# Tracked bomb disposal robot

**Who needs it and why**
- Police bomb disposal units. An officer stays behind cover while the robot approaches a suspect object, shows it, lifts it or disrupts it.
- It is a tracked robot with an arm, a claw, a mount for two disruptors, and remote cameras.
- Volume: 40 a year.

**Getting there**
- Passes a doorway 800 mm clear. Base no longer than 1,500 mm, arm aside.
- Crosses debris 100 mm high between its tracks.
- At least 2.5 km/h on the level.
- Climbs stairs of 35 degrees with 180 mm risers, arm folded.
- At most 200 kg with tools, for the van's lift.

**Working**
- Lifts 10 kg at full reach, with the claw's tips at least 800 mm ahead of the tracks.
- Stands on a 10 degree slope while doing so.
- Picks up from the floor, and grips objects up to 200 mm wide.
- Works for 2 hours on a 24 V system rated at 1,200 W.

**Safety and surroundings**
- Outdoor use, in rain.
- Anyone behind the robot can stop it by hand. Backing into a wall must not trip the stop.
- Handholds along both sides take a 500 N push or pull anywhere without lasting bend.
- If the battery gives off gas, its space is ventilated to EN 62485-2.

**Must mate with**
- Two recoilless disruptors: 30 mm barrel, 290 mm long, 1.15 kg each, with their own certified control and arming units. Firing leads have cables and plugs of their own.
- The console's tether and the charger: MIL-DTL-5015 inserts 18-1 and 16-11.
- Control by radio or tether.

**Maker**
- A small sheet-metal, welding and machining shop.
- No injection moulds or casting dies at this volume.
- Its deburring tumbler takes pieces up to 300 mm long.

# The design

**What the stairs and the full reach demand**

1. **Mass for the load cases.** The mass budget is 152.3 kg with tools. My tally of the pieces comes nearer 175 kg, an estimate still to be weighed, so I size the drive for 175 kg (1,717 N).
2. **Stairs.** At 35 degrees each side needs 1,717 × sin 35° × 0.178 m / 2 = 88 N·m.
3. **Turning on the spot.** The outer wheels scrub sideways. At friction 0.7 a side needs 0.7 × 1,717 × 2/3 × 0.413 / 0.556 × 0.178 = 106 N·m; at 0.42 it needs 64.
4. **Full reach.** The 10 kg hangs 1,272 mm from the elbow, which is 125 N·m. The forearm, wrist and tools bring the total to an estimated 289 N·m at the elbow and 588 at the shoulder. The elbow's stop (point 14) keeps the shoulder a little below that.

**Tracks that a small shop can make**

5. **Tracks over six pneumatic wheels.** Stair nosings lie 314 mm apart. Bare 350 mm tyres would sink 98 mm between them at every step. A track with 825 mm between its end axles always spans two nosings. The axles stand 200 mm up, above the riser.
6. **Friction drive.** A toothed track would need a mould. Here the tyres press against a plain 6 mm rubber belt, fitted over soft tyres and tensioned by pumping them up. Each belt has 36 bonded cleats. Bent aluminium fingers, 5 mm clear of the tyres, keep it in place.
7. **One motor a side.** 1.4 N·m × 32 × 30/14 × 0.7 gives 67 N·m lasting and 161 peak. Chains link the three axles. Even the whole peak on one 19-tooth sprocket pulls 161 / 0.0386 = 4.2 kN, against about 17.8 kN breaking strength for 08B chain.

**A hull that carries the weight low**

8. **Welded 4 mm 5052 tub.** It is 354 mm wide between the tracks. The tail's underside slopes at 45 degrees.
9. **Two 12 V 55 Ah sealed lead batteries.** Lithium would save mass that the 200 kg limit doesn't require, and take away much of their 34 kg of low ballast. The rear battery drops out on a hatch with four screws.
10. **Gas.** Boost charge asks for 28 × 0.05 × 12 cells × 8 mA/Ah × 55 Ah / 1,000 = 7.4 cm². Two breathers low in the nose and two high in the deck box's back give 8 cm² each way.
11. **Side rails.** The front overhang is 232 mm, so 500 N makes 116 N·m. In 22 × 2 tube that is 201 MPa. S235 would leave little in hand, so the rails are S355; their posts and arms are S235.

**An arm that reaches out, then rides above the hull**

12. **Shoulder at the tail.** Its actuators stand on the hull floor, 755 mm ahead of the pivot, for a long lever. With the shoulder over the middle of the hull's length, that foot would lie beyond the nose.
13. **Two links and a 400 mm slide.** Folded, the tool axis stays behind the tracks' front. A forearm fixed at full length would put it 125 mm ahead. The price is that the tubes' tail then hangs about 220 mm behind the stop guard. It can hit whoever reaches for the stop, so for driving the controller folds the lower arm only to 83 degrees, which draws it in 238 mm. At a stand the full fold is still allowed, so the hazard stays open there: the limit must hold then too, except in service.
14. **Paired 3,000 N screw actuators.**
    - Shoulder: the lever runs from 205 to 335 mm. With the lower arm at its lowest it is 301 mm, so one actuator gives 903 N·m and can hold the arm alone.
    - Elbow: the lever shrinks as the arm straightens. At the end of the stroke it is 55 mm, where two give 332 N·m against 289 and one would fail. So the controller stops the elbow 35 degrees short of straight, where one gives 3,000 × 0.115 = 345.
15. **Slide.** A 50 mm square tube runs on acetal pads in a 60 mm one. At full stroke the pads are still 196 mm apart. Taking the whole 289 N·m, the inner tube sees 289 / 8.34 cm³ = 35 MPa.

**A claw that holds without power**

16. **Wrist pitch.** The payload needs 98 N × 0.257 m = 25 N·m, or 98 × 0.30 = 29 with its centre out at the finger pads, plus the claw's weight. A 16 N·m motor through a 28:70 gear pair is rated at 39, which leaves 10 for the claw, still to be weighed.
17. **Roll.** Ten kilos held 200 mm off the axis take 20 N·m, the worm drive's rating. The worm is hardened C45 and the wheel bronze. A slip ring allows endless roll.
18. **Grip.** An M12 screw pulls a bronze nut at 2,400 N. Each finger gets 1,200 × 31 / 168 = 221 N at its tip. Holding 10 kg then takes friction of 98 / (2 × 221) = 0.22 at the pads, to be tested wet. The thread's shallow angle holds the grip when power is lost.

**Disruptors and cameras**

19. **Tools on a boom above the claw.** On the claw they would use up wrist torque and roll with it. The cost is that the wrist cannot rise above the forearm's line, and near the ends of its range open fingers may roll only 30 degrees from level.
20. **Camera on the forearm.** Its tilt axis leans 35 mm ahead of the pan post, so the head can look down past the post onto the jaws. At its lowest tilt, pan is held to 25 degrees either way.

**Cables**

21. The motor and sensor lead coils round the tubes for the slide's stroke. The firing lead has its own plug and its own hanging loop. Shell size or insert stops any plug fitting another circuit's socket.

**Making it**
- Hull tub, lids and sheet-metal boxes: 5052 sheet, laser-cut and bent. Long plates have their edges broken separately, since they don't fit the tumbler.
- Arm: 6061 tube and bar, sawn and welded; pivot bores are reamed after welding.
- Wrist body, claw neck and tool clamps: milled 6061. Fingers: milled 7075.
- Axles, roll spindle and spur gears: C45, turned; the gears are then hobbed.
- Odd-shaped covers, the scraper and the camera's well: sintered PA12, which needs no mould.
- Actuator boots: EPDM, pressed in a split mould.
- Bought: motors, actuators, wheels, chains, bearings, controllers, cameras and disruptors.

**Assembly and service**
1. Weld and coat the hull; bolt on the shoulder cheeks and six bench-built axle units.
2. Fit the front battery, straps, controllers, drives and shoulder actuators.
3. Fit wheels and tracks, then inflate.
4. Bolt on the rails; fit deck, boots and lid.
5. Pin on the lower arm, then the forearm, which is built complete on the bench.
6. Lift in the rear battery.

For a drive change, an M12 bolt locks the arm upright so that the deck can slide out.

**Check against the brief**
- Doorway 800 mm: met, 686 mm.
- Base 1,500 mm: met, 1,338 mm with the stop guard.
- Debris 100 mm: met, 119 mm under the hatch screws.
- 2.5 km/h: met, 3.0 (45 rpm × 178 mm radius).
- Stairs: to be tested. Torque is under the peak but above the lasting 67 N·m, so stairs and turns on grippy ground are short-time duty. Balance is unproven. It must be worked out from weighed masses, and the arm, still folded at the elbow, carried lower and further forward if it fails.
- 200 kg: to be tested; tally 175 kg.
- 10 kg at full reach: to be tested; on the estimated masses the elbow's pair gives 2 × 345 = 690 N·m at its stop against 289, and one alone has 19% in hand, a little less with the load's centre out at the finger pads. Without the stop the pair itself would have only 15%, and 13% with the load out there.
- Tips 800 mm ahead: met, 836 mm; the elbow's stop costs 75 of the 911 that the actuators could reach.
- 10 degree slope: to be tested, after tipping has been worked out from the weighed masses, with the load at full reach downhill.
- Floor pick-up: met on open ground; with the slide in, the claw points straight down about 90 mm ahead of the tracks. The controller then tilts the disruptors up, since their axis hangs only about 155 mm above the floor.
- 200 mm objects: met for flat sides; smooth round ones are to be tested wet. They fit, with about 240 mm between the open pads. At that width the fingers splay by some 37 degrees each, but the pads' rear faces slope 22.8 mm in 28, or 39 degrees, so they meet flat sides within 39 − 37 = 2 degrees of square. A round object, pushed in against the fingers, touches the pads about 23 mm behind its centre and may slip out: holding it takes friction of 23 / 97 = 0.24, and more to carry its weight. If it slips, the pads need a new shape.
- 24 V, 1,200 W: met, as the control board caps all motors together at (1,200 − 96) / 24 = 46 A from the batteries, which slows the stairs. Without the cap two drive motors at 25 A would take all 1,200 W, and control and cameras add up to 96 W. At their 60 A peak the motors alone would take 2,880 W.
- 2 hours: to be tested. Over 2 hours lead gives about 75% of its 1,320 Wh, so 495 W on average; at a steady 1,200 W it is missed, at 0.8 hours or less. Would 495 W do for your calls? If not, lithium batteries that deliver 2,400 Wh must go in, and the balance be worked out with them: lead ones would weigh about 34 × 2,400 / 990 = 82 kg, which takes the tally from 175 to 223 kg, past the limit.
- Rain: to be tested; lids and boxes close on foam, and each hull bay drains.
- Stop: by hand, open until the fold is limited at a stand too (point 13); met for a wall touched gently, as the guard ends 6 mm beyond the button; a knock at full speed is to be tested.
- Handholds: rails met, 201 MPa against 355; the S235 rear bar is to be worked out at the whip aerial's hole, and the hull wall at the post bolts is to be tested.
- EN 62485-2 ventilation: opening area met, 8 cm² against 7.4. The standard asks for opposite walls, so the low pair faces forward in the nose and the high pair aft. The exchange of air is to be tested.
- Disruptors, firing leads, tether, charger and radio: met, with clamps bored 30 mm, a separate firing plug 14S-5, inserts 18-1 and 16-11, and radio and tether both wired to the control board.
- No injection moulds or casting dies: met.

The balance on the stairs and the slope, the fold's limit at a stand and your answer on the 2 hours still hold up the release of the model that follows.

design.py (build123d, millimetres) builds the pieces and their assembly, and ends with product, the parts list, where each made piece names the folder of its shop programs. Its other words: bodies: what moves as one, the first standing still; joins: how the copies of a body hold; joints: a tree, each at 0 in the pose drawn; loops: pins that close a linkage; couples: gears, screws, belts and cables; rolls: how it runs on the floor; cables: drawn only; order: each copy with the way it comes from, and how far; show: about six seconds of the product at work; along: threaded on before the wire is fixed; slings: cloth or cord fast to two bodies; yearly: how many are made in a year; spec: the ratings, loads, sizes and flows of such a product; drives: what moves each axis; tools: tool points with their payload; tolerances: datums, sizes and fits that matter, by piece. Part 1 of 6:

FILE: design.py
"""Tracked bomb disposal robot: six driven wheels in two cleated tracks, a two-link arm with a telescoping forearm, claw, twin tool mount and pan-tilt camera."""
import math
from contextlib import contextmanager
from functools import cache

from build123d import *


# ---- Running gear. The nose points to -y; the origin lies on the floor under the middle axle.
TYRE_R, TYRE_W, RIM_R, RIM_W = 175, 100, 101, 64  # 100/80-8 tyre on its rim, 363 across when free and pressed to 350 by the track
TYRE_SWELL = 2  # the belt is 41 shorter than its way round the free tyres, whose air tensions it; of their 6.5 of squeeze this much is drawn
BELT_T, TRACK_W, TRACK_X = 6, 130, 278  # two-ply polyester and nylon belting, EP 250/2
CLEATS, CLEAT_H, CLEAT_BASE, CLEAT_TOP, CLEAT_BED = 36, 19, 32, 22, 0.7
RIVET_PITCH, RIVET_D, FIRST_ROW = 30, 5, 20  # the first row of rivets stands 20 degrees above the front of the track
RIVET_XS = [RIVET_PITCH * (k - 1.5) for k in range(4)]
GUIDE_W, GUIDE_SPAN, GUIDE_LEG, GUIDE_T = 18, 116, 76, 3  # 5 of side play on the tyres
AXLE_Z = TYRE_R + BELT_T + CLEAT_H
CHAIN_PITCH, ROLLER_D, TOOTH_W, SPROCKET_L = 12.7, 8.51, 7.2, 28  # 08B-1 chain
LINK_TEETH, LINK_CHAIN, MOTOR_TEETH, DRIVE_TEETH, DRIVE_CHAIN = 19, 84, 14, 30, 46
AXLE_PITCH = CHAIN_PITCH * (LINK_CHAIN - LINK_TEETH) / 2
AXLE_YS = [-AXLE_PITCH, 0, AXLE_PITCH]
FRONT_CHAIN, IDLER_TEETH, IDLER_AT = LINK_CHAIN + 2, 15, 90  # an idler behind the front axle stores two links, and pays them out as the nose bolts take up 25 of belt
IDLER_BEARING, IDLER_SLOT, IDLER_PLATE = (10, 30, 9), (8, 70), (140, 28, 3)  # the slot counts from the axles' level; a plate covers it from inside
AXLE_D, HUB_L, HUB_IN, HUB_WASHER = 25, 72, 65, 6  # along an axle, sizes count outward from the hull's side
AXLE_END, CHAIN_A, CHAIN_B = -75, -22, -50
AXLE_KEYS = (CHAIN_B + TOOTH_W / 2, HUB_IN + HUB_L / 2)
INNER_BEARING, OUTER_BEARING, HOUSING_L = -12, 28, 52
HOUSING_SPIGOT, HOUSING_FLANGE, HOUSING_FLANGE_T = 62, 120, 8
HOUSING_BOLTS, BOLT_SQUARE = [(z, y) for z in (-42, 42) for y in (-20, 20)], 8.4  # M8 carriage bolts, their nuts outside the hull
TAKE_UP, AXLE_TAKE_UP = 8, (14, 7.5)  # the slots of the motors, and of the front and middle housings
MOTOR_X, MOTOR_RISE, MOTOR_BOX_W, MOTOR_HOLES, MOTOR_PLATE_T = 73, 29, 70, 70, 8  # the motor chain rises 29 degrees
MOTOR_FEET = [(x, y) for x in (-80, -35) for y in (-38, 38)]  # from the bracket's upright
STAY, STAY_AT, STAY_BOLTS = (50, 16), (-27, 58), (-11, 11)  # ties a motor's bracket to the hull's side, ahead of the shaft and above it

# ---- Hull
HULL_X, HULL_T, FLOOR_Z, HULL_TOP, LID_T = 177, 4, 127, 385, 3
NOSE_Y, CREASE_Y, SEAM_Y, TAIL_Y, LID_SLOPE, LID_LIP = -510, -180, 20, 680, 13, 15
TAIL_FOOT, TAIL_CUT = 23, 60  # the tail's underside rises at 45 degrees, and clears the ground to 46 degrees of pitch
DRAIN_D, DRAIN_YS = 5, [-480, 20, 310]  # one in each bay
INSIDE_X, INSIDE_Z, DECK_Z = HULL_X - HULL_T, FLOOR_Z + HULL_T, HULL_TOP + LID_T
LEDGE_W, LEDGE_H = 15, 10  # tapped bars under the lids' edges
LEDGE_X = INSIDE_X - LEDGE_W / 2
FOAM_T, FOAM_GAP, BOX_GASKET_W = 3, 2, 6  # closed-cell foam of gaskets and pads, and what it is squeezed to
TAIL_LEDGE_Y, SEAM_ANGLE, SEAM_BACK, SEAM_FOAM = TAIL_Y - HULL_T - LEDGE_W / 2, (20, 8, 2), 6, 8  # an angle under the deck's edge carries the seam's gasket
SLOPE_SCREWS, SLOPE_LEDGE = [36, 246], (1, 319)  # down the slope from the crease
LID_YS, DECK_YS, DECK_RELIEF = [-70], [70, 250, 450, 660], (1.5, 536)  # the deck is narrower between the shoulder's cheeks
DECK_SCREWS = [(s * LEDGE_X, y) for s in (-1, 1) for y in DECK_YS] + [(0, TAIL_LEDGE_Y)]
LID_SCREWS = [(s * LEDGE_X, y) for s in (-1, 1) for y in LID_YS]
SIDE_HOLE, MIDDLE_HOLE = (135, 305, 50), (0, 325, 76)  # x, z and size of the bulkheads' cable holes
WINDOW, WINDOW_Z = (100, 90), 210  # lightens a bulkhead
GAS_NOTCH, GAS_NOTCH_X = (50, 16), 75  # lets the batteries' gas along under the lids
STUD_X, STUD_ZS, NOSE_SCREW_Z, TENSION_X, TENSION_UP = 75, (195, 220), 160, 158, 15
TENSION_REACH = 76
BATTERY, BATTERY_YS, BATTERY_PLAY = (210, 230, 138), [-281, 170], 0.5  # 12 V 55 Ah, on its side
BULKHEAD_YS = [y + BATTERY[1] / 2 + BATTERY_PLAY for y in BATTERY_YS]
STRAP_W, STRAP_T, STRAP_FOOT, STRAP_H = 120, 2, 26, BATTERY[2] + FOAM_GAP
STRAP_SCREWS = [(x, y) for x in (-123, 123) for y in (-40, 40)]
STRAP_TOP = INSIDE_Z + STRAP_H + STRAP_T
HATCH, HATCH_SCREWS = (270, 256), [(x, y) for x in (-123, 123) for y in (-95, 95)]  # under the rear battery
BATTERY_REST, REST_X = (20, 210), 85
UNIT_HOLES, CONTROLLER_AT = 96, (-55, 312)  # the motor controllers give their heat to the hull's sides
STRAP_UNITS = [-50, 18, 80]  # across a strap
STRAP_STUDS = [(x, s * UNIT_HOLES / 2) for x in STRAP_UNITS for s in (-1, 1)]
CHEEK_T, CHEEK_BOLTS = 10, [(y, z) for y in (-55, 30) for z in (-140, -95)]  # from the shoulder's axis
LOCK_AT, LOCK_BOLT, LOCK_LUG_R = (-32, -24), 12, 13  # a bolt through the cheek holds the lower arm upright for service
BOOT_Y, BOOT_L, BOOT_W, BOOT_WALL, BOOT_NECK, BOOT_CUFF, BOOT_BORE = 140, 190, 58, 2, 484, 8, 36.1  # the cuff is stretched 5% over the actuator's tube
BOOT_PLATE, BOOT_FLANGE, BOOT_SCREWS = (84, 226), 2.5, [(x, y) for x in (-34, 34) for y in (-104, 104)]  # the flange is squeezed to 2
DECK_BOX, DECK_BOX_Y, BOX_T = (280, 205, 50), 398, 2
DECK_POSTS = [(s * x, y) for s in (-1, 1) for x, y in ((70, -70), (120, 85))]
DECK_BOX_TOP, DECK_POST_L = DECK_Z + FOAM_GAP + DECK_BOX[2], FOAM_GAP + DECK_BOX[2] - BOX_T
SHELLS = {"Firing": 14, "Charger": 16, "Tether": 18, "Arm": 18, "Camera": 20, "Elbow": 22}  # MIL-DTL-5015; by shell or insert, no plug fits another circuit's socket
SOCKET_XS, SOCKET_Z, PILOT_X = {"Elbow": -112, "Arm": -22, "Camera": 114}, DECK_Z + 26, 18
FIRING_X, HIGH_VENT_XS, VENT_M, PANEL_PLAY = 102, [-10, 45], 32, 0.3  # in the deck box's back; two breathers give 8 cm2, as do the two in the nose (EN 62485-2)
VIDEO_SWITCH, VIDEO_SWITCH_Y, VIDEO_SCREWS = (110, 36, 22), 398, [(y, z) for y in (-48, 48) for z in (-12, 12)]
TIE_MOUNTS = [(s * 128, y) for s in (-1, 1) for y in (345, 415)] + [(-10, 480)]  # on the deck box
DECK_GLANDS = [(50, -1), (-70, 1)]  # x, and front or back
CONTROL_BOARD, CONTROL_AT, BOARD_T, BOARD_EDGE, BOARD_LIFT = (110, 80), (-45, 40), 1.6, 5, 10
CONVERTER_AT, CONVERTER_HOLES = (65, 40), 66
TAIL_SOCKETS, ISOLATOR_AT, STOP_AT = {"Charger": (-70, 250), "Tether": (70, 250)}, (0, 250), (0, 335)  # the stop is struck from behind, clear of arm and tracks
STOP_GUARD = (80, 3, 45)  # tube, wall and length: it ends 6 beyond the button's head
LOW_VENTS, OIL_HOLES, OIL_D = [(s * 115, 262) for s in (-1, 1)], [(s * 153, 262) for s in (-1, 1)], 20  # the vents lie in the nose, above its wing nuts; the oil holes, in the tail, face the motor chains

# ---- Rails and deck gear
RAIL_X, RAIL_Z, RAIL_D, RAIL_YS, RAIL_WALL, RAIL_ARM, RAIL_ARM_WALL = 317, 467, 22, (-417, 712), 2, 20, 1.5
POST, POST_WALL, POST_L, POST_Y, POST_BOLTS, TAIL_POST_X = 25, 2, 174, -185, (20, 56), 140
REAR_BAR_Y, REAR_BAR_TOP = TAIL_Y + POST / 2, RAIL_Z + RAIL_ARM / 2
GEAR_XS, GEAR_BRACKET, GEAR_HOLES = [-255, 48, 264], (44, 125, 6), (50, 86)  # transmitter, radio and horn
HORN_D, HORN_L, WHIP_X, WHIP_L = 135, 210, 205, 1200
RADIO_STUDS = [(52, 12, 44), (52, -12, 16)]  # the wing nuts of its side clamp
VIDEO_POST, SMA_D, SMA_PITCH, VIDEO_WHIP = (0, 110, 30), 6.35, 0.7, (26, 20, 40)  # the transmitter's aerial rises, bends over at a radius, and hangs down
POST_SLEEVE, WHIP_SLEEVE, BOOM_SLEEVE, SLEEVE_PLAY = (14, 2.5), (12, 1.5), (12, 2.5), 0.25  # tube and wall of the sleeves through which bolts clamp hollow bars

# ---- Arm. In a link's frame x runs forward along it, y up and z across, toward the robot's right.
SHOULDER, SHOULDER_ANGLE, LOWER_L, FORE_ANGLE, CLAW_ANGLE, TOOL_ANGLE = (620, 445), 47.5, 830, 6, -30, -70
PIVOT_D, PIVOT_BUSH, BUSH_FLANGE, PIVOT_PLAY, BAR = 20, 24, 2, 0.3, 40
SHIM_T = 1  # picked from 0 to 2 a side, to suit the welded hull's width
FOOT_HALF = HULL_X - BUSH_FLANGE - SHIM_T - PIVOT_PLAY
CHORD_W, CHORD_H, CHORD_WALL, CHORD_Z = 30, 20, 3, 145
EYE, EYE_BACK = (64, 44, 36), 40
FRAME_IN = CHORD_Z - CHORD_W / 2
ELBOW_HALF = FRAME_IN - BUSH_FLANGE - PIVOT_PLAY
BEAM_AT, APEX, STRUT_U = (407, 25), (430, 92), 305
TIES_AT = (120, 230)  # along the chords
HIGH_TIES_AT = (480, 660)  # the firing lead goes on up the left front chord
CLAMP_BLOCK, CLAMP_Z, CLAMP_HOLES = (28, 38, 30), 70, 26  # holds the grey cable on the foot bar
LUG_REACH, LUG_R, LUG_T, LUG_BUSH = (76, 21), 16, 10, 14
LIFT_FOOT, SHOULDER_LIFT_X, ELBOW_LIFT_X = (-135, 170), 76, 58
SHOULDER_SHUT, SHOULDER_STROKE, ELBOW_SHUT, ELBOW_STROKE = 595, 450, 380, 254  # pin to pin
LIFT_TUBE, LIFT_ROD, FORK_W, FORK_R, PIN_D = 38, 25, 34, 14, 12
KEEPER_AT, KEEPER_T, SENSOR_SCREWS = 15, 4, [(-28, -12), (-28, 12)]
SENSOR_SLOT, SENSOR_BLADE, SENSOR_FLOAT = (3, 6), (2.85, 18), 1  # the sensor's blade floats this far either way in the elbow pin's slot, with half a degree of backlash
ARM_BOX, ARM_BOX_ALONG = (340, 120, 60), 22
ARM_BOX_TOP, ARM_POST_L = LID_T + FOAM_GAP + ARM_BOX[2], FOAM_GAP + ARM_BOX[2] - BOX_T
ARM_POSTS = [(x, y) for x in (-115, 115) for y in (-49, 49)]
ARM_BOX_SCREWS, ARM_GLAND_Z, RIVET_NUT_HOLE, RIVET_NUT_HEAD = (-5, 35), 20, 7, 1
DRIVER_BOARD, DRIVER_XS, CHANNELS = (120, 76), [-68, 68], (3, 4)  # CHANNELS: the motors on each board
ARM_GLANDS = [(DRIVER_XS[1], -1), (DRIVER_XS[1], 1), (DRIVER_XS[0], 1)]  # x, and lower or upper wall: supply, motors and encoders
MOTOR_PLUGS, BRAKE_PLUGS, SUPPLY_PLUG, BUS_PLUG = [(x, 20) for x in (-44, -22, 0, 22)], [(40, 22.5), (50, 22.5)], (0, -20), (52, -2)  # on a driver board
ENCODER_PLUGS = [(x + 11, y + 11) for x, y in MOTOR_PLUGS]
OUTER, INNER, TUBE_WALL, FORE_W = 60, 50, 3, 50  # FORE_W: the tubes' axis above the elbow
OUTER_US, INNER_US, PAD_US, TAIL_PIN_U = (-190, 490), (-140, 560), (-123, 473), -165
SLIDE_STROKE, PAD_D, PAD_BOSS, PAD_PLAY, LEAD_HOLE, LEAD_U = 400, 30, 12, 0.1, 12, TAIL_PIN_U + 14
DRAIN_U = OUTER_US[0] + 11  # rain that gets past the scraper runs out just ahead of the tube's cap
PAD_SHIM = 0.4  # picked from 0 to 0.8 under each pad, to suit the pair of tubes and to take up wear
SLIDE_EYE, SLIDE_STUD, SLIDE_NUT, EYE_SPACER = 43, 28, 6, 5  # the slide actuator's eye passes through the inner tube
SCRAPER_LAP, SCRAPER_RAMP, SCRAPER_WALL, SCRAPER_PLAY = 10, 9, 1.5, 0.4
GUSSET, GUSSET_T = (160, 50), 4  # its length, and its top above the fore beam's middle
FORE_BEAM_U, PLUG_L = 302, 60
HEAD_SCREWS = [(u, FORE_W + w) for u in (512, 548) for w in (-14, 14)]
LAMP_AT, LAMP_TOE, LAMP_D, LAMP_L, LAMP_SCREWS = (145, 122), 11, 56, 240, 60
SHELF_T, SHELF_SCREWS, JUNCTION_AT, JUNCTION = 4, [(0, 48), (0, 63)], (-22, 99), (56, 54, 76)
FIRING_US, FIRING_D = (130, 195), 6  # the firing lead's ties on the outer tube

# ---- Wrist and claw
WRIST_AT, HEAD_IN, HEAD_T = (615, -28), 41, 10
WRIST_SHIM = 1  # picked from 0.5 to 1.5 a side, to suit tube and spacers, for 0.2 to 0.4 of end play
HEAD_BOX_U, HEAD_BOX_HOLES, HEAD_BOX, HEAD_BOX_YS = 528, HEAD_IN + INNER / 2, (52, 36), (-27, 90)  # the head's leads end in a box under the spacers
GEAR_M, PINION_Z, WHEEL_Z, GEAR_W, CAN_LEAN, CAN_D, CAN_PCD = 1.5, 28, 70, 12, 9, 62, 48
GEAR_CENTRES = GEAR_M * (PINION_Z + WHEEL_Z) / 2
CAN_AT = (WRIST_AT[0] - GEAR_CENTRES * math.sin(math.radians(CAN_LEAN)), WRIST_AT[1] + GEAR_CENTRES * math.cos(math.radians(CAN_LEAN)))
GEAR_FACE, GEAR_L = HEAD_IN + HEAD_T + 1, 18  # GEAR_L: over the hub
COVER_R, COVER_DEEP, COVER_WALL = (59, 33), 27, 2.5
COVER_SCREWS = [(WRIST_AT[0] + 63 * math.cos(math.radians(a)), WRIST_AT[1] + 63 * math.sin(math.radians(a))) for a in (40, 140, 270)]
WRIST_HALF, WRIST_H, WRIST_BACK, WRIST_FRONT = 36.8, 34, -28, 65
TRUNNION_D, TRUNNION_FLANGE, TRUNNION_T, TRUNNION_PCD = 16, 44, 4, 30
WORM_S, WORM_D, ROLL_TEETH, ROLL_OUTSIDE, WORM_HALF, WORM_BEARING = 45, 19.5, 35, 57, 13, 25
KEY_PLAY, GEAR_PLAY, WORM_PLAY, WORM_HELIX = 0.05, 0.12, 0.15, math.degrees(math.atan(GEAR_M / WORM_D))
WORM_W = (WORM_D + GEAR_M * ROLL_TEETH) / 2
WORM_BOX, WORM_SEAT = (40, 33), 23
WORM_CHAMFER, THROAT_W = 2, 9  # the wheel's teeth wrap round the worm over this width, and run straight out beyond it to let the grease in
WORM_SCREWS = [(WORM_S + s, t) for s in (-16, 16) for t in (-31.5, 31.5)]
WORM_DOWELS, SMALL_PIN, WORM_END = [(WORM_S - 15.5, t) for t in (-25.5, 25.5)], 3, WORM_BEARING + 6
CAP_T, CAP_SCREWS = 8, [(-27, -28), (-27, 28), (3, -32), (3, 32)]
ROLL_MOTOR_D, ROLL_MOTOR_L, ROLL_MOTOR_CAP, ROLL_MOTOR_SCREWS = 38, 112, 4, [(-9.2, 13), (9.2, 13)]
SPINDLE_D, SPINDLE_BACK, SPINDLE_FACE, SPINDLE_FLAT, ROLL_BEARINGS, CAVITY_D = 40, 16.5, 84, 27, (17, 63), 58
GRIP_MOTOR_D, GRIP_MOTOR_L, GRIP_MOTOR_PCD, CLAW_PCD = 32, 80, 26, 50
SPIGOT_D, SPIGOT_END, CLAW_DOWEL = 36, SPINDLE_FACE + 2.5, 23  # they centre and clock the claw
ROLL_PIN, ROLL_PIN_AT, GRIP_COLLAR = 4, 10.5, SPIGOT_END + 2.4  # a 2 mm thrust washer lies behind the collar
GRIP_SHAFT, GRIP_PIN_AT, GRIP_SLOT = 8, GRIP_COLLAR + 3, (SMALL_PIN + 0.1, 5.5)
NECK, NECK_END, TONGUE_END, GRIP_BEARING = (54, 56), 116, 133, 103
CLAW_PLATE, CLAW_PLATE_T, CLAW_GAP = (NECK_END, 197, 142), 5, 24  # the plates butt on the neck, which takes the grip's thrust
CLAW_SCREWS, BRIDGE_SCREWS, BRIDGE = [(125, -18), (125, 18)], [(190, -10), (190, 10)], (14, 32)
CLAW_BLOCK, CLAW_SOCKET = (18, 56, 22), 14
FINGER_AT, FINGER_T, FINGER_SWING, HEEL, TIP_S = (157, 50), 12, 45, 31, 325
NUT_L, NUT_PIN, GRIP_SCREW, GRIP_LEAD = 18, 6, 12, 1.75
NUT_TRAVEL = 2 * HEEL * math.tan(math.radians(FINGER_SWING / 2))
NUT_S, TIP_PAD_T, PAD_PROUD = FINGER_AT[0] - NUT_TRAVEL / 2, 8, 2.5

# ---- Tool mount
BOOM, BOOM_US, BOOM_BOLTS, TOOL_U = 30, (650, 1040), (668, 706), 1095
BOOM_RISE = 14  # above the tubes' axis, clear of the rolling claw
TILT_PLATE_T, TILT_D, TILT_L, TILT_PCD = 8, 50, 38, 38
TILT_COVER_L, TILT_COVER_WALL = 25, 2
BARREL_Z, BARREL_UP, BARREL_D, BARREL_XS = 61, 24, 30, (-105, 185)
SADDLE, CLAMP_GAP, CLAMP_SCREW_Z = (44, 48), 1, 19.5
TIE_X, TIE_L, SIGHT_UP, SIGHT_D = 78, 28, 27, 14
ARMING, ARMING_U, ARMING_HOLES = (28, 70, 22), 880, 82  # the safe and arm unit lies on the boom's far side

# ---- Camera head
PAN_U, PAN_PLATE_T, PAN_BOX, PAN_ROOF, PAN_FRONT = 65, 6, (125, 84, 47), 12, 50
PAN_BASE, PAN_NECK, PAN_WALL = 20, 58, 3  # the camera, looking down, sweeps over the low base and round the neck
PAN_MOTOR_D, PAN_MOTOR_L, PAN_MOTOR_PCD, PAN_LEAD = 50, 34, 42, 9
PAN_SEAT, PAN_SEAT_LEAD_IN = 32.025, 0.3  # 32 G7, a slip fit for the 6804 bearing
PAN_SCREWS = [(x, y) for x in (PAN_FRONT - PAN_BOX[0] + 9, PAN_FRONT - 9) for y in (-35, 35)]
PAN_TOP, POST_H, POST_REACH = FORE_W + OUTER / 2 + PAN_PLATE_T + PAN_BOX[2], 78, 35  # the tilt axis stands ahead of the neck, so that the head can look down past it
POST_DISC, POST_SPIGOT, POST_GRUB, POST_T, POST_EYE = (48, 3), (14, 17), 11, 20, 12
WELL_W, WELL_WALL, WELL_ENDS, TILT_SEAL = POST_T + 3, 3, (35, 39), (8, 12, 3)  # how far the well reaches along the tray's floor and up its back
CAMERA_GLAND = (35, 45)
SERVO_HOLES = [(x, y) for x in (-35, 15) for y in (-16, 16)]  # 60 x 40 worm gear motor
TRAY_XS, TRAY_YS, TRAY_HALF, HOOD_XS, HOOD_LOW = (-42, 128), (-57, 63), 82, (-62, 155), -36
HOOD_SCREWS = [(x, -24) for x in (-25, 35, 95)]
LENS_AT, LENS_RING, LENS_D, LENS_PCD, LIGHT_AT, LIGHT_D = (6, 28), 78, 58, 69, (16, -46), 36
TOP_CAMERA, TOP_CAMERA_AT, BEZEL_PCD = (70, 72, 70), (100, 22), 59.5
TILT_FACE, TILT_BRACKET_T, TILT_FEET, ZOOM_SCREWS = -19, 4, [(-20, -38), (10, -38)], [(60, 28), (100, 28)]

# ---- Fits and screws. Every screw in a tapped hole gets medium thread lock.
WELD_VENT = 3  # lets the hot air out of a tube that is welded shut at both ends
N7_GRIP, K6_GRIP, BUSH_GRIP, PLUG_GRIP = 0.02, 0.012, 0.04, 0.08  # interference of bearing seats, bushes and ribbed plugs
DOWEL_POSITION = 0.015  # of the two holes that fix the worm's mesh
PITCH = {3: 0.5, 4: 0.7, 5: 0.8, 6: 1, 8: 1.25, 10: 1.5, 12: 1.75, 16: 2}
CLEAR = {3: 3.4, 4: 4.5, 5: 5.5, 6: 6.6, 8: 9, 10: 11, 12: 13}
CLINCH = {3: (4.2, 6.3, 1.5), 4: (5.4, 7.9, 2), 6: (8.7, 11, 4)}  # self-clinching nuts: hole, body, height
X, Y, Z = Vector(1, 0, 0), Vector(0, 1, 0), Vector(0, 0, 1)
CUT, STANDING, SIDES = Mode.SUBTRACT, (Align.CENTER, Align.CENTER, Align.MIN), (-1, 1)
GLANDS = {12: "Small gland", 16: "Cable gland", 20: "Large gland"}
# Thread, place and way of the glands in the two junction boxes, one for each lead
JUNCTION_GLANDS = [(20, (-28, 10, 38), -X), (20, (-28, -10, 61), -X), (16, (-28, 7, 12), -X), (12, (-28, 15, 66), -X), (20, (28, 10, 26), X), (16, (28, 10, 60), X),
                   (12, (-14, 27, 66), Y), (12, (-14, -27, 18), -Y), (12, (-10, -27, 50), -Y)]
HEAD_GLANDS = [(20, (-11, 74, 0), -Z), (12, (15, 74, 0), -Z), (12, (26, 61, 27), X), (12, (26, 79, 15), X), (12, (-14, 90, 26), Y), (12, (3, 90, 9), Y)]


def sin(degrees):
    return math.sin(math.radians(degrees))


def cos(degrees):
    return math.cos(math.radians(degrees))


def tan(degrees):
    return math.tan(math.radians(degrees))


def n7(d):
    return round(d - N7_GRIP, 3)


def k6(d):
    return d + K6_GRIP * (2 / 3 if d <= 18 else 1)


def shell_d(shell):
    """A MIL-DTL-5015 shell's number is its thread in sixteenths of an inch."""
    return round(shell * 25.4 / 16, 1)


def bolt_circle(d, count=4, first=45):
    return [(d / 2 * cos(first + k * 360 / count), d / 2 * sin(first + k * 360 / count)) for k in range(count)]


def board_holes(size):
    return [(a * (size[0] / 2 - BOARD_EDGE), b * (size[1] / 2 - BOARD_EDGE)) for a in SIDES for b in SIDES]


def at(point, z=Z, x=None):
    """The place at a point, with the piece's z and x along the given ways."""
    return Plane(origin=Vector(point), z_dir=z, x_dir=x).location


def block(xs, ys, zs, mode=Mode.ADD):
    with Locations((sum(xs) / 2, sum(ys) / 2, sum(zs) / 2)):
        Box(abs(xs[1] - xs[0]), abs(ys[1] - ys[0]), abs(zs[1] - zs[0]), mode=mode)


def boss(d, point, way, length):
    with Locations(at(point, way)):
        Cylinder(d / 2, length, align=STANDING)


def holes(d, points, way, depth):
    with Locations(*[at(p, way) for p in points]):
        Cylinder(d / 2, depth, align=STANDING, mode=CUT)


def tapped(m, points, way, depth):
    """Blind threads, with the tap drill three pitches deeper."""
    holes(m, points, way, depth)
    holes(m - PITCH[m], points, way, depth + 3 * PITCH[m])


def reamed(d, points, way, depth):
    """Blind dowel holes, with the drill a millimetre deeper."""
    holes(d, points, way, depth)
    holes(d - 0.2, points, way, depth + 1)


def countersunk(m, points, way, depth):
    """Clearance holes that take ISO 10642 heads flush."""
    holes(CLEAR[m], points, way, depth)
    with Locations(*[at(p, way) for p in points]):
        Cone(1.12 * m, CLEAR[m] / 2, 1.12 * m - CLEAR[m] / 2, align=STANDING, mode=CUT)


def slots(d, travel, points, way, along, depth):
    for point in points:
        with BuildSketch(Plane(origin=Vector(point), z_dir=way, x_dir=along)) as slot:
            SlotCenterToCenter(travel, d)
        extrude(slot.sketch, amount=depth, mode=CUT)


def outline(corners, plane=Plane.XY):
    """A polygon on a plane; a corner's third number rounds it."""
    if sum(a[0] * b[1] - b[0] * a[1] for a, b in zip(corners, corners[1:] + corners[:1])) < 0:
        corners = corners[::-1]
    with BuildSketch(plane) as sketch:
        Polygon(*[c[:2] for c in corners], align=None)
        for x, y, r in [c for c in corners if len(c) > 2]:
            fillet(sketch.vertices().sort_by_distance((x, y, 0))[0], r)
    return sketch.sketch


def folded(path, t, r, plane=Plane.XY):
    """The section of sheet t thick that lies left of the path, with bends of inner radius r."""
    points = [Vector(p) for p in path]
    lefts = [Z.cross(b - a).normalized() for a, b in zip(points, points[1:])]
    near, far = [path[0]], [tuple(points[0] + lefts[0] * t)[:2]]
    for p, a, b in zip(points[1:], lefts, lefts[1:]):
        q, inward = p + (a + b) * (t / (1 + a.dot(b))), a.cross(b).Z > 0
        near.append((p.X, p.Y, r + t if inward else r))
        far.append((q.X, q.Y, r if inward else r + t))
    return outline(near + [path[-1], tuple(points[-1] + lefts[-1] * t)[:2]] + far[::-1], plane)


def turned(profile, mode=Mode.ADD):
    """Revolves a half section of (radius, z) corners about z."""
    revolve(outline(profile, Plane.XZ), Axis.Z, mode=mode)


def box_tube(w, h, wall, xs, r=0):
    """A length of tube along x, w wide in y and h high in z."""
    with BuildSketch(Plane.YZ.offset(xs[0])) as section:
        RectangleRounded(w, h, r) if r else Rectangle(w, h)
        RectangleRounded(w - 2 * wall, h - 2 * wall, r - wall, mode=CUT) if r else Rectangle(w - 2 * wall, h - 2 * wall, mode=CUT)
    extrude(section.sketch, amount=xs[1] - xs[0])


def pan(l, w, h, t):
    """A box folded from one sheet, its floor on z = 0, its four walls rising to h and meeting corner to corner; sealant closes the corners."""
    extrude(folded([(-l / 2, h), (-l / 2, 0), (l / 2, 0), (l / 2, h)], t, t, Plane.XZ), amount=w / 2 - 2 * t, both=True)
    extrude(folded([(-w / 2, h), (-w / 2, 0), (w / 2, 0), (w / 2, h)], t, t, Plane.YZ), amount=l / 2 - 2 * t, both=True)
    for s in SIDES:
        block((s * l / 2, s * (l / 2 - t)), (t + 0.3 - w / 2, w / 2 - t - 0.3), (2 * t + 1, h))
        block((t + 0.3 - l / 2, l / 2 - t - 0.3), (s * w / 2, s * (w / 2 - t)), (2 * t + 1, h))


def flank(m, teeth, backlash, r, side, turn=0, shift=0):
    """The point at radius r on a 20 degree involute tooth that lies on +x; shift is how far the hob stands off."""
    pitch = m * teeth / 2
    roll = math.acos(min(pitch * cos(20) / r, 1))
    half = math.degrees((math.pi * m / 2 + 2 * shift * tan(20) - backlash) / (2 * pitch) + tan(20) - math.radians(20) - math.tan(roll) + roll)
    return (r * cos(turn + side * half), r * sin(turn + side * half))


def involute_gear(m, teeth, backlash):
    """A spur gear's outline with a tooth on +x."""
    radii = [m * (teeth / 2 + k) for k in (-1.25, 0, 1)]
    up, down = [[flank(m, teeth, backlash, r, side) for r in radii[::-side]] for side in SIDES]
    with BuildLine(mode=Mode.PRIVATE) as tooth:
        ThreePointArc(*up)
        Line(up[-1], down[0])
        ThreePointArc(*down)
        Line(down[-1], flank(m, teeth, backlash, radii[0], -1, 360 / teeth))
    return Face(Wire([edge.rotate(Axis.Z, k * 360 / teeth) for k in range(teeth) for edge in tooth.edges()]))


def throat_rise(z):
    """How far the worm's pitch cylinder falls away from its wheel, at z from the wheel's middle."""
    return WORM_D / 2 - math.sqrt(WORM_D ** 2 / 4 - z ** 2)


def link(y, z, angle):
    """A link's frame: its pivot at y, z, and its x rising forward by the angle."""
    return at((0, y, z), -X, (0, -cos(angle), sin(angle)))


def next_link(frame, point, angle):
    pivot = (frame * Pos(*point)).position
    return link(pivot.Y, pivot.Z, angle)


def pitch_radius(teeth):
    return CHAIN_PITCH / 2 / sin(180 / teeth)


def chain_centres(n1, n2, links):
    """The distance between two sprockets at which a chain of so many links is taut."""
    c = links * CHAIN_PITCH / 4
    for _ in range(20):
        a = math.asin((pitch_radius(n1) - pitch_radius(n2)) / c)
        c = (links - n1 * (0.5 + a / math.pi) - n2 * (0.5 - a / math.pi)) * CHAIN_PITCH / 2 / math.cos(a)
    return c


def idler_spans(rise):
    """Slope and length of the front chain's spans from each sprocket down to an idler that stands so far above the axles."""
    radii = pitch_radius(LINK_TEETH) + pitch_radius(IDLER_TEETH)
    return [(math.degrees(math.asin(radii / math.hypot(x, rise)) - math.atan2(rise, x)), math.sqrt(x ** 2 + rise ** 2 - radii ** 2)) for x in (IDLER_AT, AXLE_PITCH - IDLER_AT)]


def idler_rise():
    """The idler's height at which the front chain is taut."""
    rise = IDLER_SLOT[0]
    for _ in range(20):
        links = sum(span / CHAIN_PITCH + slope * (LINK_TEETH + IDLER_TEETH) / 360 for slope, span in idler_spans(rise)) + LINK_TEETH + AXLE_PITCH / CHAIN_PITCH
        rise += (links - FRONT_CHAIN) * CHAIN_PITCH
    return rise


def on_track(station):
    """The place on the belt's outside at a station, counted in cleat pitches: x across the belt, z outward."""
    mid, run = TYRE_R + BELT_T / 2, 2 * AXLE_PITCH
    half = run + math.pi * mid
    lap, s = divmod(station * 2 * half / CLEATS + math.radians(90 - FIRST_ROW) * mid, half)
    way, turn = -1 if lap % 2 else 1, min(s / mid, math.pi)
    out = Vector(0, -math.sin(turn), math.cos(turn)) * way
    return at(Y * way * (s - turn * mid - AXLE_PITCH) + out * (TYRE_R + BELT_T), out, X)


LOWER = link(*SHOULDER, SHOULDER_ANGLE)
FORE = next_link(LOWER, (LOWER_L, 0), FORE_ANGLE)
CLAW = next_link(FORE, WRIST_AT, CLAW_ANGLE)
TOOL = next_link(FORE, (TOOL_U, FORE_W), TOOL_ANGLE)
CAMERA = next_link(FORE, (PAN_U + POST_REACH, PAN_TOP + POST_H), 0)
PAN = FORE * at((PAN_U, PAN_TOP, 0), Y, X)
TUBES, ROLL, WORM = FORE * Pos(0, FORE_W), CLAW * at((0, 0, 0), X, Y), CLAW * at((WORM_S, WORM_W, 0), Z, -Y)
MESH_TURN = 270 + CAN_LEAN + 180 / PINION_Z + (90 + CAN_LEAN + FORE_ANGLE - CLAW_ANGLE) * WHEEL_Z / PINION_Z
PINION = FORE * at((*CAN_AT, -GEAR_FACE), -Z, (cos(MESH_TURN), sin(MESH_TURN), 0))
ARM_LAMP = FORE * at((LAMP_AT[0], BAR / 2 + SHELF_T + 32, LAMP_AT[1]), Y, (cos(LAMP_TOE), 0, -sin(LAMP_TOE)))
JUNCTION_BOX = FORE * at((JUNCTION_AT[0], BAR / 2 + SHELF_T, JUNCTION_AT[1]), Y, X)
HEAD_JUNCTION = TUBES * at((HEAD_BOX_U, -INNER / 2, 0), -Y, X)
TOP_SEAT = CAMERA * Pos(TOP_CAMERA_AT[0], TRAY_YS[1] + 2 * BOX_T, TOP_CAMERA_AT[1])
SLOPE = at((0, CREASE_Y, HULL_TOP), (0, -sin(LID_SLOPE), cos(LID_SLOPE)), X)
NOSE_TOP = HULL_TOP - (CREASE_Y - NOSE_Y - HULL_T) * tan(LID_SLOPE)
NOSE_LEDGE = (CREASE_Y - NOSE_Y - HULL_T) / cos(LID_SLOPE) - LEDGE_W / 2 - LEDGE_H * tan(LID_SLOPE) + 2.2
NOSE_SCREWS = [(0, -NOSE_LEDGE)] + [(s * LEDGE_X, -y) for s in SIDES for y in SLOPE_SCREWS]
DRIVE_CENTRES = chain_centres(DRIVE_TEETH, MOTOR_TEETH, DRIVE_CHAIN)
DRIVE_START = (MOTOR_RISE - math.degrees(math.asin((pitch_radius(DRIVE_TEETH) - pitch_radius(MOTOR_TEETH)) / DRIVE_CENTRES))) * DRIVE_TEETH / 360 % 1
MOTOR_Y, MOTOR_Z = AXLE_PITCH + DRIVE_CENTRES * cos(MOTOR_RISE), AXLE_Z + DRIVE_CENTRES * sin(MOTOR_RISE)
MOTOR_FACE = MOTOR_X + MOTOR_BOX_W / 2
IDLER_RISE, IDLER_SPACER = idler_rise(), -CHAIN_A - HULL_T - IDLER_PLATE[2] - IDLER_BEARING[2] / 2
CHORD_FOOT, CHORD_APEX, CHORD_HEAD = Vector(BAR / 2, CHORD_H / 2 + 0.5), Vector(APEX), Vector(LOWER_L - EYE_BACK, CHORD_H / 2 + 0.5)
RISE = math.degrees(math.atan2(CHORD_APEX.Y - CHORD_FOOT.Y, CHORD_APEX.X - CHORD_FOOT.X))
FALL = math.degrees(math.atan2(CHORD_APEX.Y - CHORD_HEAD.Y, CHORD_HEAD.X - CHORD_APEX.X))
ARM_BASE = LOWER * Pos(CHORD_APEX) * Rot(0, 0, -FALL) * at((ARM_BOX_ALONG, CHORD_H / 2 + RIVET_NUT_HEAD, 0), Y, Z)
SHOULDER_PIN_AT = (LOWER * Pos(BEAM_AT[0] - LUG_REACH[0], BEAM_AT[1] + LUG_REACH[1])).position
ELBOW_FOOT = (LOWER * Pos(BEAM_AT[0] + LUG_REACH[0], BEAM_AT[1] + LUG_REACH[1])).position
ELBOW_PIN_AT = (FORE * Pos(FORE_BEAM_U - LUG_REACH[1], -LUG_REACH[0])).position
SHOULDER_FOOT = Vector(0, *LIFT_FOOT)
SHOULDER_WAY = (SHOULDER_PIN_AT - SHOULDER_FOOT).normalized()
BOOT_TOP = SHOULDER_FOOT + SHOULDER_WAY * BOOT_NECK - Vector(0, BOOT_Y, DECK_Z)


# ======== Hull
TAIL_PATH = [(TAIL_Y - TAIL_CUT, FLOOR_Z), (TAIL_Y - TAIL_CUT, FLOOR_Z + TAIL_FOOT), (TAIL_Y, FLOOR_Z + TAIL_FOOT + TAIL_CUT), (TAIL_Y, HULL_TOP)]


def make_hull_tub():
    """Floor and sides in one bent sheet."""
    front, side, across = NOSE_Y + HULL_T, -HULL_X, 2 * HULL_X
    with BuildPart() as tub:
        extrude(folded([(-HULL_X, HULL_TOP), (-HULL_X, FLOOR_Z), (HULL_X, FLOOR_Z), (HULL_X, HULL_TOP)], HULL_T, 5, Plane.XZ.offset(-TAIL_Y)), amount=TAIL_Y - front)
        behind = TAIL_PATH[:2] + [(*TAIL_PATH[2], 2 * HULL_T), TAIL_PATH[3], (TAIL_Y + HULL_T, FLOOR_Z)]
        for waste in (outline([(front, NOSE_TOP), (CREASE_Y, HULL_TOP), (front, HULL_TOP)], Plane.YZ), outline(behind, Plane.YZ), folded(TAIL_PATH, HULL_T, HULL_T, Plane.YZ)):
            extrude(waste, amount=HULL_X, both=True, mode=CUT)
        holes(HOUSING_SPIGOT + 0.4, [(side, AXLE_YS[2], AXLE_Z)], X, across)
        for y, travel in zip(AXLE_YS, (*AXLE_TAKE_UP, 0)):  # middle and front housings slide forward: the middle one tensions the rear chain, the front one the track
            middle = y + 1 - travel / 2 if travel else y
            with Locations(*[(0, middle + b, AXLE_Z + a) for a, b in HOUSING_BOLTS]):
                Box(across, BOLT_SQUARE + travel, BOLT_SQUARE, mode=CUT)
            if travel:
                slots(HOUSING_SPIGOT + 0.4, travel, [(side, middle, AXLE_Z)], X, Y, across)
        holes(CLEAR[10], [(side, SHOULDER[0] + y, SHOULDER[1] + z) for y, z in CHEEK_BOLTS], X, across)
        holes(CLEAR[8], [(side, POST_Y, REAR_BAR_TOP - POST_L + z) for z in POST_BOLTS], X, across)
        holes(CLEAR[4], [(side, CONTROLLER_AT[0] + s * UNIT_HOLES / 2, CONTROLLER_AT[1]) for s in SIDES], X, across)
        holes(CLEAR[6], [(x, y + b, FLOOR_Z) for b in BATTERY_YS for x, y in STRAP_SCREWS], Z, HULL_T)
        with BuildSketch(Plane.XY.offset(FLOOR_Z)), Locations((0, BATTERY_YS[1])):  # the rear battery's way out
            RectangleRounded(BATTERY[0] + 2 * BATTERY_PLAY, BATTERY[1] + 2 * BATTERY_PLAY, 4)
        extrude(amount=HULL_T, mode=CUT)
        holes(CLINCH[6][0], [(x, y + BATTERY_YS[1], FLOOR_Z) for x, y in HATCH_SCREWS], Z, HULL_T)
        slots(CLEAR[10], IDLER_SLOT[1] - IDLER_SLOT[0], [(side, AXLE_YS[0] + IDLER_AT, AXLE_Z + sum(IDLER_SLOT) / 2)], X, Z, across)
        holes(DRAIN_D, [(0, y, FLOOR_Z) for y in DRAIN_YS], Z, HULL_T)
        slots(CLEAR[8], TAKE_UP, [(s * (MOTOR_FACE + x), MOTOR_Y + y, FLOOR_Z) for s in SIDES for x, y in MOTOR_FEET], Z, Y, HULL_T)
        slots(CLEAR[8], TAKE_UP, [(side, MOTOR_Y + STAY_AT[0] + y, MOTOR_Z + STAY_AT[1]) for y in STAY_BOLTS], X, Y, across)
    return tub.part


def hull_section(top):
    return outline([(-HULL_X, top), (-HULL_X, FLOOR_Z, 9), (HULL_X, FLOOR_Z, 9), (HULL_X, top)])


def make_nose_plate():
    with BuildPart() as plate:
        extrude(hull_section(NOSE_TOP - 2), amount=HULL_T)
        holes(CLEAR[8], [(s * TENSION_X, AXLE_Z + TENSION_UP) for s in SIDES], Z, HULL_T)
        holes(6, [(s * STUD_X, z) for s in SIDES for z in (*STUD_ZS, NOSE_SCREW_Z)], Z, HULL_T)  # M6, for a scoop or a low camera
        holes(VENT_M + PANEL_PLAY, LOW_VENTS, Z, HULL_T)
    return plate.part


def make_tail_plate():
    """z = 0 is the outside of its upright; the foot is cranked forward."""
    with BuildPart() as plate:
        extrude(folded([(z, TAIL_Y - y) for y, z in TAIL_PATH], HULL_T, HULL_T, Plane.YZ), amount=HULL_X, both=True)
        extrude(hull_section(HULL_TOP), amount=TAIL_CUT + HULL_T, mode=Mode.INTERSECT)
        holes(CLEAR[8], [(s * TAIL_POST_X, REAR_BAR_TOP - RAIL_ARM - POST_L + z) for s in SIDES for z in POST_BOLTS], Z, HULL_T)
        holes(22 + PANEL_PLAY, [ISOLATOR_AT, STOP_AT], Z, HULL_T)
        for name, spot in TAIL_SOCKETS.items():
            holes(shell_d(SHELLS[name]) + PANEL_PLAY, [spot], Z, HULL_T)
        holes(OIL_D, OIL_HOLES, Z, HULL_T)
    return plate.part


def make_stop_guard():
    """Takes the knock when the robot backs into something."""
    return make_ring(STOP_GUARD[0] - 2 * STOP_GUARD[1], STOP_GUARD[0], STOP_GUARD[2])


def make_hatch():
    """Carries the rear battery; it passes over the heads of the strap's screws."""
    with BuildPart() as hatch:
        with BuildSketch():
            RectangleRounded(*HATCH, 12)
        extrude(amount=HULL_T)
        holes(CLEAR[6], HATCH_SCREWS, Z, HULL_T)
        holes(12, STRAP_SCREWS, Z, HULL_T)
    return hatch.part


def make_battery_rest():
    with BuildPart() as rest:
        Box(*BATTERY_REST, HULL_T, align=STANDING)
    return rest.part


def make_bulkhead():
    """Notched for the chains, the ledges and the batteries' gas, with three holes for the cables."""
    top, wide = HULL_TOP - 1, INSIDE_X
    half = [(wide - 7, INSIDE_Z), (wide, INSIDE_Z + 7), (wide, 148), (112, 148, 6), (112, 254, 6), (wide, 254), (wide, top - 12), (wide - 18, top - 12), (wide - 18, top)]
    with BuildPart() as plate:
        extrude(outline(half + [(-c[0], *c[1:]) for c in half[::-1]]), amount=HULL_T)
        holes(SIDE_HOLE[2], [(s * SIDE_HOLE[0], SIDE_HOLE[1]) for s in SIDES], Z, HULL_T)
        holes(MIDDLE_HOLE[2], [MIDDLE_HOLE[:2]], Z, HULL_T)
        with BuildSketch():
            with Locations((0, WINDOW_Z)):
                RectangleRounded(*WINDOW, 20)
            with Locations(*[(s * GAS_NOTCH_X, top) for s in SIDES]):
                RectangleRounded(GAS_NOTCH[0], 2 * GAS_NOTCH[1], 6)
        extrude(amount=HULL_T, mode=CUT)
    return plate.part


def ledge(xs, screws):
    """Lies a squeezed gasket below the lid, which closes on the hull's edge."""
    with BuildPart() as bar:
        block(xs, (-LEDGE_W / 2, LEDGE_W / 2), (-LEDGE_H - FOAM_GAP, -FOAM_GAP))
        holes(5, [(x, 0, -FOAM_GAP) for x in screws], -Z, LEDGE_H)
    return bar.part


def make_deck_ledge():
    return ledge((CREASE_Y + 2, TAIL_Y - HULL_T), LID_YS + DECK_YS)


def make_slope_ledge():
    return ledge(SLOPE_LEDGE, SLOPE_SCREWS)


def make_nose_ledge():
    return ledge((-INSIDE_X, INSIDE_X), [0])


def make_tail_ledge():
    return ledge((LEDGE_W - INSIDE_X, INSIDE_X - LEDGE_W), [0])


def ledge_gasket(start, across, screws):
    """A U of foam on three ledges, from its open end to the ledge that lies across."""
    with BuildPart() as gasket:
        block((-INSIDE_X, INSIDE_X), (across - LEDGE_W / 2, across + LEDGE_W / 2), (0, FOAM_T))
        for s in SIDES:
            block((s * INSIDE_X, s * (INSIDE_X - LEDGE_W)), (start, across), (0, FOAM_T))
        holes(CLEAR[5], screws, Z, FOAM_T)
    return gasket.part


def make_deck_gasket():
    return ledge_gasket(CREASE_Y, TAIL_LEDGE_Y, DECK_SCREWS + LID_SCREWS)


def make_slope_gasket():
    return ledge_gasket(-0.5, -NOSE_LEDGE, NOSE_SCREWS)


def make_seam_angle():
    """Welded under the deck by its short leg; the long one reaches forward under the front lid."""
    w, h, t = SEAM_ANGLE
    with BuildPart() as angle:
        extrude(outline([(0, 0), (w, 0), (w, t), (t, t), (t, h), (0, h)], Plane.YZ), amount=INSIDE_X - LEDGE_W - 1, both=True)
    return angle.part


def make_seam_gasket():
    w, _, t = SEAM_ANGLE
    with BuildPart() as gasket:
        block((LEDGE_W - INSIDE_X, INSIDE_X - LEDGE_W), (t, w), (t, t + SEAM_FOAM))
    return gasket.part


def box_gasket(size):
    with BuildPart() as gasket:
        with BuildSketch():
            RectangleRounded(*size[:2], 2)
            RectangleRounded(size[0] - 2 * BOX_GASKET_W, size[1] - 2 * BOX_GASKET_W, 2, mode=CUT)
        extrude(amount=FOAM_T)
    return gasket.part


def make_deck_box_gasket():
    return box_gasket(DECK_BOX)


def make_arm_box_gasket():
    return box_gasket(ARM_BOX)

def make_floor_lug():
    """Stands in the corner of floor and bulkhead; the origin is the actuator's pin."""
    back, low = BULKHEAD_YS[0] + HULL_T - LIFT_FOOT[0], INSIDE_Z - LIFT_FOOT[1]
    with BuildPart() as lug:
        extrude(outline([(back, low), (45, low), (45, low + 8), (15, -8, 10), (15, 15, 14), (back + 8, 32), (back, 32)]), amount=LUG_T)
        holes(LUG_BUSH, [(0, 0)], Z, LUG_T)
    return lug.part


def make_front_lid():
    """Lips turn down over the nose and over both sides, where they leave a gap for the rail's posts."""
    front, edge = NOSE_Y - 1.5, HULL_X + LID_T
    brow = HULL_TOP - (CREASE_Y - front) * tan(LID_SLOPE)
    with BuildPart() as lid:
        extrude(folded([(front, brow + LID_T - LID_LIP), (front, brow), (CREASE_Y, HULL_TOP), (SEAM_Y, HULL_TOP)], LID_T, LID_T, Plane.YZ), amount=HULL_X, both=True)
        for frame, start, end in ((SLOPE, -POST, -NOSE_LEDGE - LEDGE_W / 2), (Pos(0, 0, HULL_TOP), SEAM_Y, POST_Y + POST)):
            section = folded([(HULL_X - LID_T, 0), (edge, 0), (edge, LID_T - LID_LIP)], LID_T, LID_T, Plane(frame * Plane.XZ.offset(-start).location))
            mirror(extrude(section, amount=start - end), Plane.YZ)
        holes(CLEAR[5], [(*p, HULL_TOP) for p in LID_SCREWS], Z, LID_T)
        holes(CLEAR[5], [(SLOPE * Pos(*p)).position for p in NOSE_SCREWS], Vector(0, -sin(LID_SLOPE), cos(LID_SLOPE)), LID_T)
    return lid.part


def make_deck():
    def in_box(points, x=0, y=0):
        return [(a + x, b + y + DECK_BOX_Y) for a, b in points]

    with BuildPart() as deck:
        block((-HULL_X, HULL_X), (SEAM_Y + 0.5, TAIL_Y), (0, LID_T))
        for s in SIDES:
            block((s * HULL_X, s * (HULL_X - DECK_RELIEF[0])), (DECK_RELIEF[1], TAIL_Y), (0, LID_T), CUT)
        holes(CLEAR[5], DECK_SCREWS, Z, LID_T)
        slots(BOOT_W - 2 * BOOT_WALL, BOOT_L - BOOT_W, [(s * SHOULDER_LIFT_X, BOOT_Y) for s in SIDES], Z, Y, LID_T)
        holes(CLINCH[4][0], [(s * SHOULDER_LIFT_X + x, BOOT_Y + y) for s in SIDES for x, y in BOOT_SCREWS], Z, LID_T)
        holes(CLEAR[4], in_box(DECK_POSTS), Z, LID_T)
        holes(CLINCH[4][0], in_box([(0, s * CONVERTER_HOLES / 2) for s in SIDES], *CONVERTER_AT), Z, LID_T)
        holes(4.2, in_box(board_holes(CONTROL_BOARD), *CONTROL_AT), Z, LID_T)
        slots(30, 190, in_box([(0, -28)]), Z, X, LID_T)  # the harness comes up here
    return deck.part


def make_boot_plate():
    with BuildPart() as plate:
        with BuildSketch():
            RectangleRounded(*BOOT_PLATE, 3)
            SlotOverall(BOOT_L + 1, BOOT_W + 1, rotation=90, mode=CUT)
        extrude(amount=BOX_T)
        holes(CLEAR[4], BOOT_SCREWS, Z, BOX_T)
    return plate.part


def boot_body(inset):
    """The boot's skin, or its inside: a loft from the slot in the deck to the cuff round the actuator's tube."""
    with BuildPart() as body:
        with BuildSketch(Plane.XY.offset(2 * BOOT_WALL)):
            Ellipse(BOOT_W / 2 - inset, BOOT_L / 2 - inset)
        with BuildSketch(Plane(origin=BOOT_TOP, z_dir=SHOULDER_WAY, x_dir=X)) as cuff:
            Ellipse(BOOT_BORE / 2 + BOOT_WALL - inset, BOOT_BORE / 2 + BOOT_WALL - inset + 0.01)
        loft(ruled=True)
        extrude(cuff.sketch, amount=BOOT_CUFF)
        with BuildSketch():
            Ellipse(BOOT_W / 2 - inset, BOOT_L / 2 - inset)
        extrude(amount=2 * BOOT_WALL)
    return body.part


def make_boot():
    with BuildPart() as boot:
        with BuildSketch():
            RectangleRounded(*BOOT_PLATE, 3)
        extrude(amount=BOOT_FLANGE)
        add(boot_body(0))
        add(boot_body(BOOT_WALL), mode=CUT)
        holes(CLEAR[4], BOOT_SCREWS, Z, BOOT_FLANGE)
    return boot.part


def make_deck_box():
    """The cover of the junction box, open toward +z; +y is its front."""
    (l, w, _), level = DECK_BOX, DECK_BOX_TOP - SOCKET_Z
    with BuildPart() as box:
        pan(*DECK_BOX, BOX_T)
        holes(CLEAR[4], [(x, -y) for x, y in DECK_POSTS], Z, BOX_T)
        for name, x in SOCKET_XS.items():
            holes(shell_d(SHELLS[name]) + PANEL_PLAY, [(x, w / 2, level)], -Y, BOX_T)
        holes(shell_d(SHELLS["Firing"]) + PANEL_PLAY, [(FIRING_X, -w / 2, level)], Y, BOX_T)
        holes(VENT_M + PANEL_PLAY, [(x, -w / 2, level) for x in HIGH_VENT_XS], Y, BOX_T)
        for x, s in DECK_GLANDS:
            holes(16.2, [(x, -s * w / 2, level)], s * Y, BOX_T)
        holes(12.2, [(PILOT_X, w / 2, level)], -Y, BOX_T)
        holes(CLEAR[3], [(l / 2, DECK_BOX_Y - VIDEO_SWITCH_Y + y, level + z) for y, z in VIDEO_SCREWS], -X, BOX_T)
    return box.part


def circuit_board(size):
    with BuildPart() as board:
        Box(*size, BOARD_T, align=STANDING)
        holes(3.2, board_holes(size), Z, BOARD_T)
    return board.part


def make_control_board():
    return circuit_board(CONTROL_BOARD)


def make_driver_board():
    return circuit_board(DRIVER_BOARD)


def make_battery_stop():
    """Welded to the floor round a battery's front end; a bulkhead stands behind the battery."""
    x, y = BATTERY[0] / 2 + BATTERY_PLAY, -BATTERY[1] / 2 - BATTERY_PLAY
    half = [(x + 10, y - 12, 6), (x + 10, y + 45, 2), (x, y + 45, 2), (x, y, 3)]
    with BuildPart() as stop:
        extrude(outline(half + [(-c[0], *c[1:]) for c in half[::-1]]), amount=HULL_T)
    return stop.part


def make_battery_pad():
    with BuildPart() as pad:
        Box(BATTERY[0] - 20, STRAP_W - 40, FOAM_T, align=STANDING)
    return pad.part


def make_battery_strap():
    half, high = BATTERY[0] / 2 + 2, STRAP_H
    foot = half + STRAP_T + STRAP_FOOT
    with BuildPart() as strap:
        extrude(folded([(-foot, 0), (-half, 0), (-half, high), (half, high), (half, 0), (foot, 0)], STRAP_T, STRAP_T, Plane.XZ), amount=STRAP_W / 2, both=True)
        holes(CLINCH[6][0], STRAP_SCREWS, Z, STRAP_T)
        holes(4, [(x, y, high) for x, y in STRAP_STUDS], Z, STRAP_T)
    return strap.part


def make_shoulder_cheek():
    """The origin is the shoulder's axis; x runs aft."""
    with BuildPart() as cheek:
        extrude(outline([(-78, -160, 6), (52, -160, 6), (52, -60, 20), (30, 32, 24), (-30, 32, 24), (-78, -60, 20)]), amount=CHEEK_T)
        holes(PIVOT_D, [(0, 0)], Z, CHEEK_T)
        holes(CLEAR[10], CHEEK_BOLTS, Z, CHEEK_T)
        holes(LOCK_BOLT, [LOCK_AT], Z, CHEEK_T)
        holes(5, [(s * 10, -KEEPER_AT) for s in SIDES], Z, CHEEK_T)
    return cheek.part


# ======== Rails
def sleeve(d, wall, long):
    """Stands on a hollow bar's lower wall, and ends flush with its upper one."""
    with BuildPart() as tube:
        boss(d, (0, 0, 0), -Z, long)
        holes(d - 2 * wall, [(0, 0)], -Z, long)
    return tube.part


def sleeved_holes(m, tube, xs, size):
    holes(CLEAR[m], [(x, 0, 0) for x in xs], -Z, size / 2)
    holes(tube[0] + SLEEVE_PLAY, [(x, 0, 0) for x in xs], Z, size / 2)


def make_rail():
    with BuildPart() as rail:
        boss(RAIL_D, (RAIL_YS[0], 0, 0), X, RAIL_YS[1] - RAIL_YS[0])
        holes(RAIL_D - 2 * RAIL_WALL, [(RAIL_YS[0], 0, 0)], X, RAIL_YS[1] - RAIL_YS[0])
    return rail.part


def make_rail_arm():
    with BuildPart() as arm:
        box_tube(RAIL_ARM, RAIL_ARM, RAIL_ARM_WALL, (HULL_X + POST, RAIL_X - RAIL_D / 2 + 3), 3)
        holes(RAIL_D, [(RAIL_X, -RAIL_ARM / 2, 0)], Y, RAIL_ARM)  # coped to the rail
        holes(WELD_VENT, [(RAIL_X - RAIL_D - RAIL_ARM, 0, -RAIL_ARM / 2)], Z, RAIL_ARM_WALL)
    return arm.part


def make_rear_bar():
    end = RAIL_X - RAIL_D / 2 + 3
    with BuildPart() as bar:
        box_tube(RAIL_ARM, RAIL_ARM, RAIL_ARM_WALL, (-end, end), 3)
        holes(RAIL_D, [(s * RAIL_X, -RAIL_ARM / 2, 0) for s in SIDES], Y, RAIL_ARM)
        for d, end in ((CLEAR[5], -1), (10, 1)):  # the brackets' screws go in through the far wall
            holes(d, [(x + s * 12, end * RAIL_ARM / 2, 0) for x in GEAR_XS for s in SIDES], -end * Y, RAIL_ARM_WALL)
        sleeved_holes(8, WHIP_SLEEVE, [WHIP_X], RAIL_ARM)
    return bar.part


def make_rail_post():
    with BuildPart() as post:
        box_tube(POST, POST, POST_WALL, (0, POST_L), 3)
        sleeved_holes(8, POST_SLEEVE, POST_BOLTS, POST)
    return post.part


def make_post_sleeve():
    return sleeve(*POST_SLEEVE, POST - POST_WALL)


def make_whip_sleeve():
    return sleeve(*WHIP_SLEEVE, RAIL_ARM - RAIL_ARM_WALL)


def make_gear_bracket():
    """Carries horn, radio or transmitter on the rear bar; the origin lies on the bar's middle."""
    w, h, t = GEAR_BRACKET
    with BuildPart() as bracket:
        extrude(outline([(-w / 2, -10, 3), (w / 2, -10, 3), (w / 2, 12, 3), (11, 24, 6), (11, h - 25, 5), (-11, h - 25, 5), (-11, 24, 6), (-w / 2, 12, 3)]), amount=t)
        holes(CLEAR[5], [(s * 12, 0) for s in SIDES] + [(0, y) for y in GEAR_HOLES], Z, t)
    return bracket.part


# ======== Running gear
def make_axle_housing():
    """Two 6205 bearings and a 32 x 52 seal, all in 52 N7."""
    spigot, flange, seat, t = HOUSING_SPIGOT / 2, HOUSING_FLANGE / 2, n7(52) / 2, HOUSING_FLANGE_T
    with BuildPart() as housing:
        turned([(seat + 0.5, INNER_BEARING), (spigot - 1, INNER_BEARING), (spigot, INNER_BEARING + 1), (spigot, 0), (flange, 0), (flange, t - 1), (flange - 1, t), (33, t), (32, t + 1), (32, HOUSING_L - 1), (31, HOUSING_L),
                (seat + 0.5, HOUSING_L), (seat, HOUSING_L - 0.5), (seat, OUTER_BEARING), (23, OUTER_BEARING), (23, INNER_BEARING + 15), (seat, INNER_BEARING + 15), (seat, INNER_BEARING + 0.5)])
        holes(CLEAR[8], HOUSING_BOLTS, Z, t)
        with Locations(*HOUSING_BOLTS):  # room for the ends of the bolts' squares
            Cone(7, CLEAR[8] / 2, 7 - CLEAR[8] / 2, align=STANDING, mode=CUT)
    return housing.part
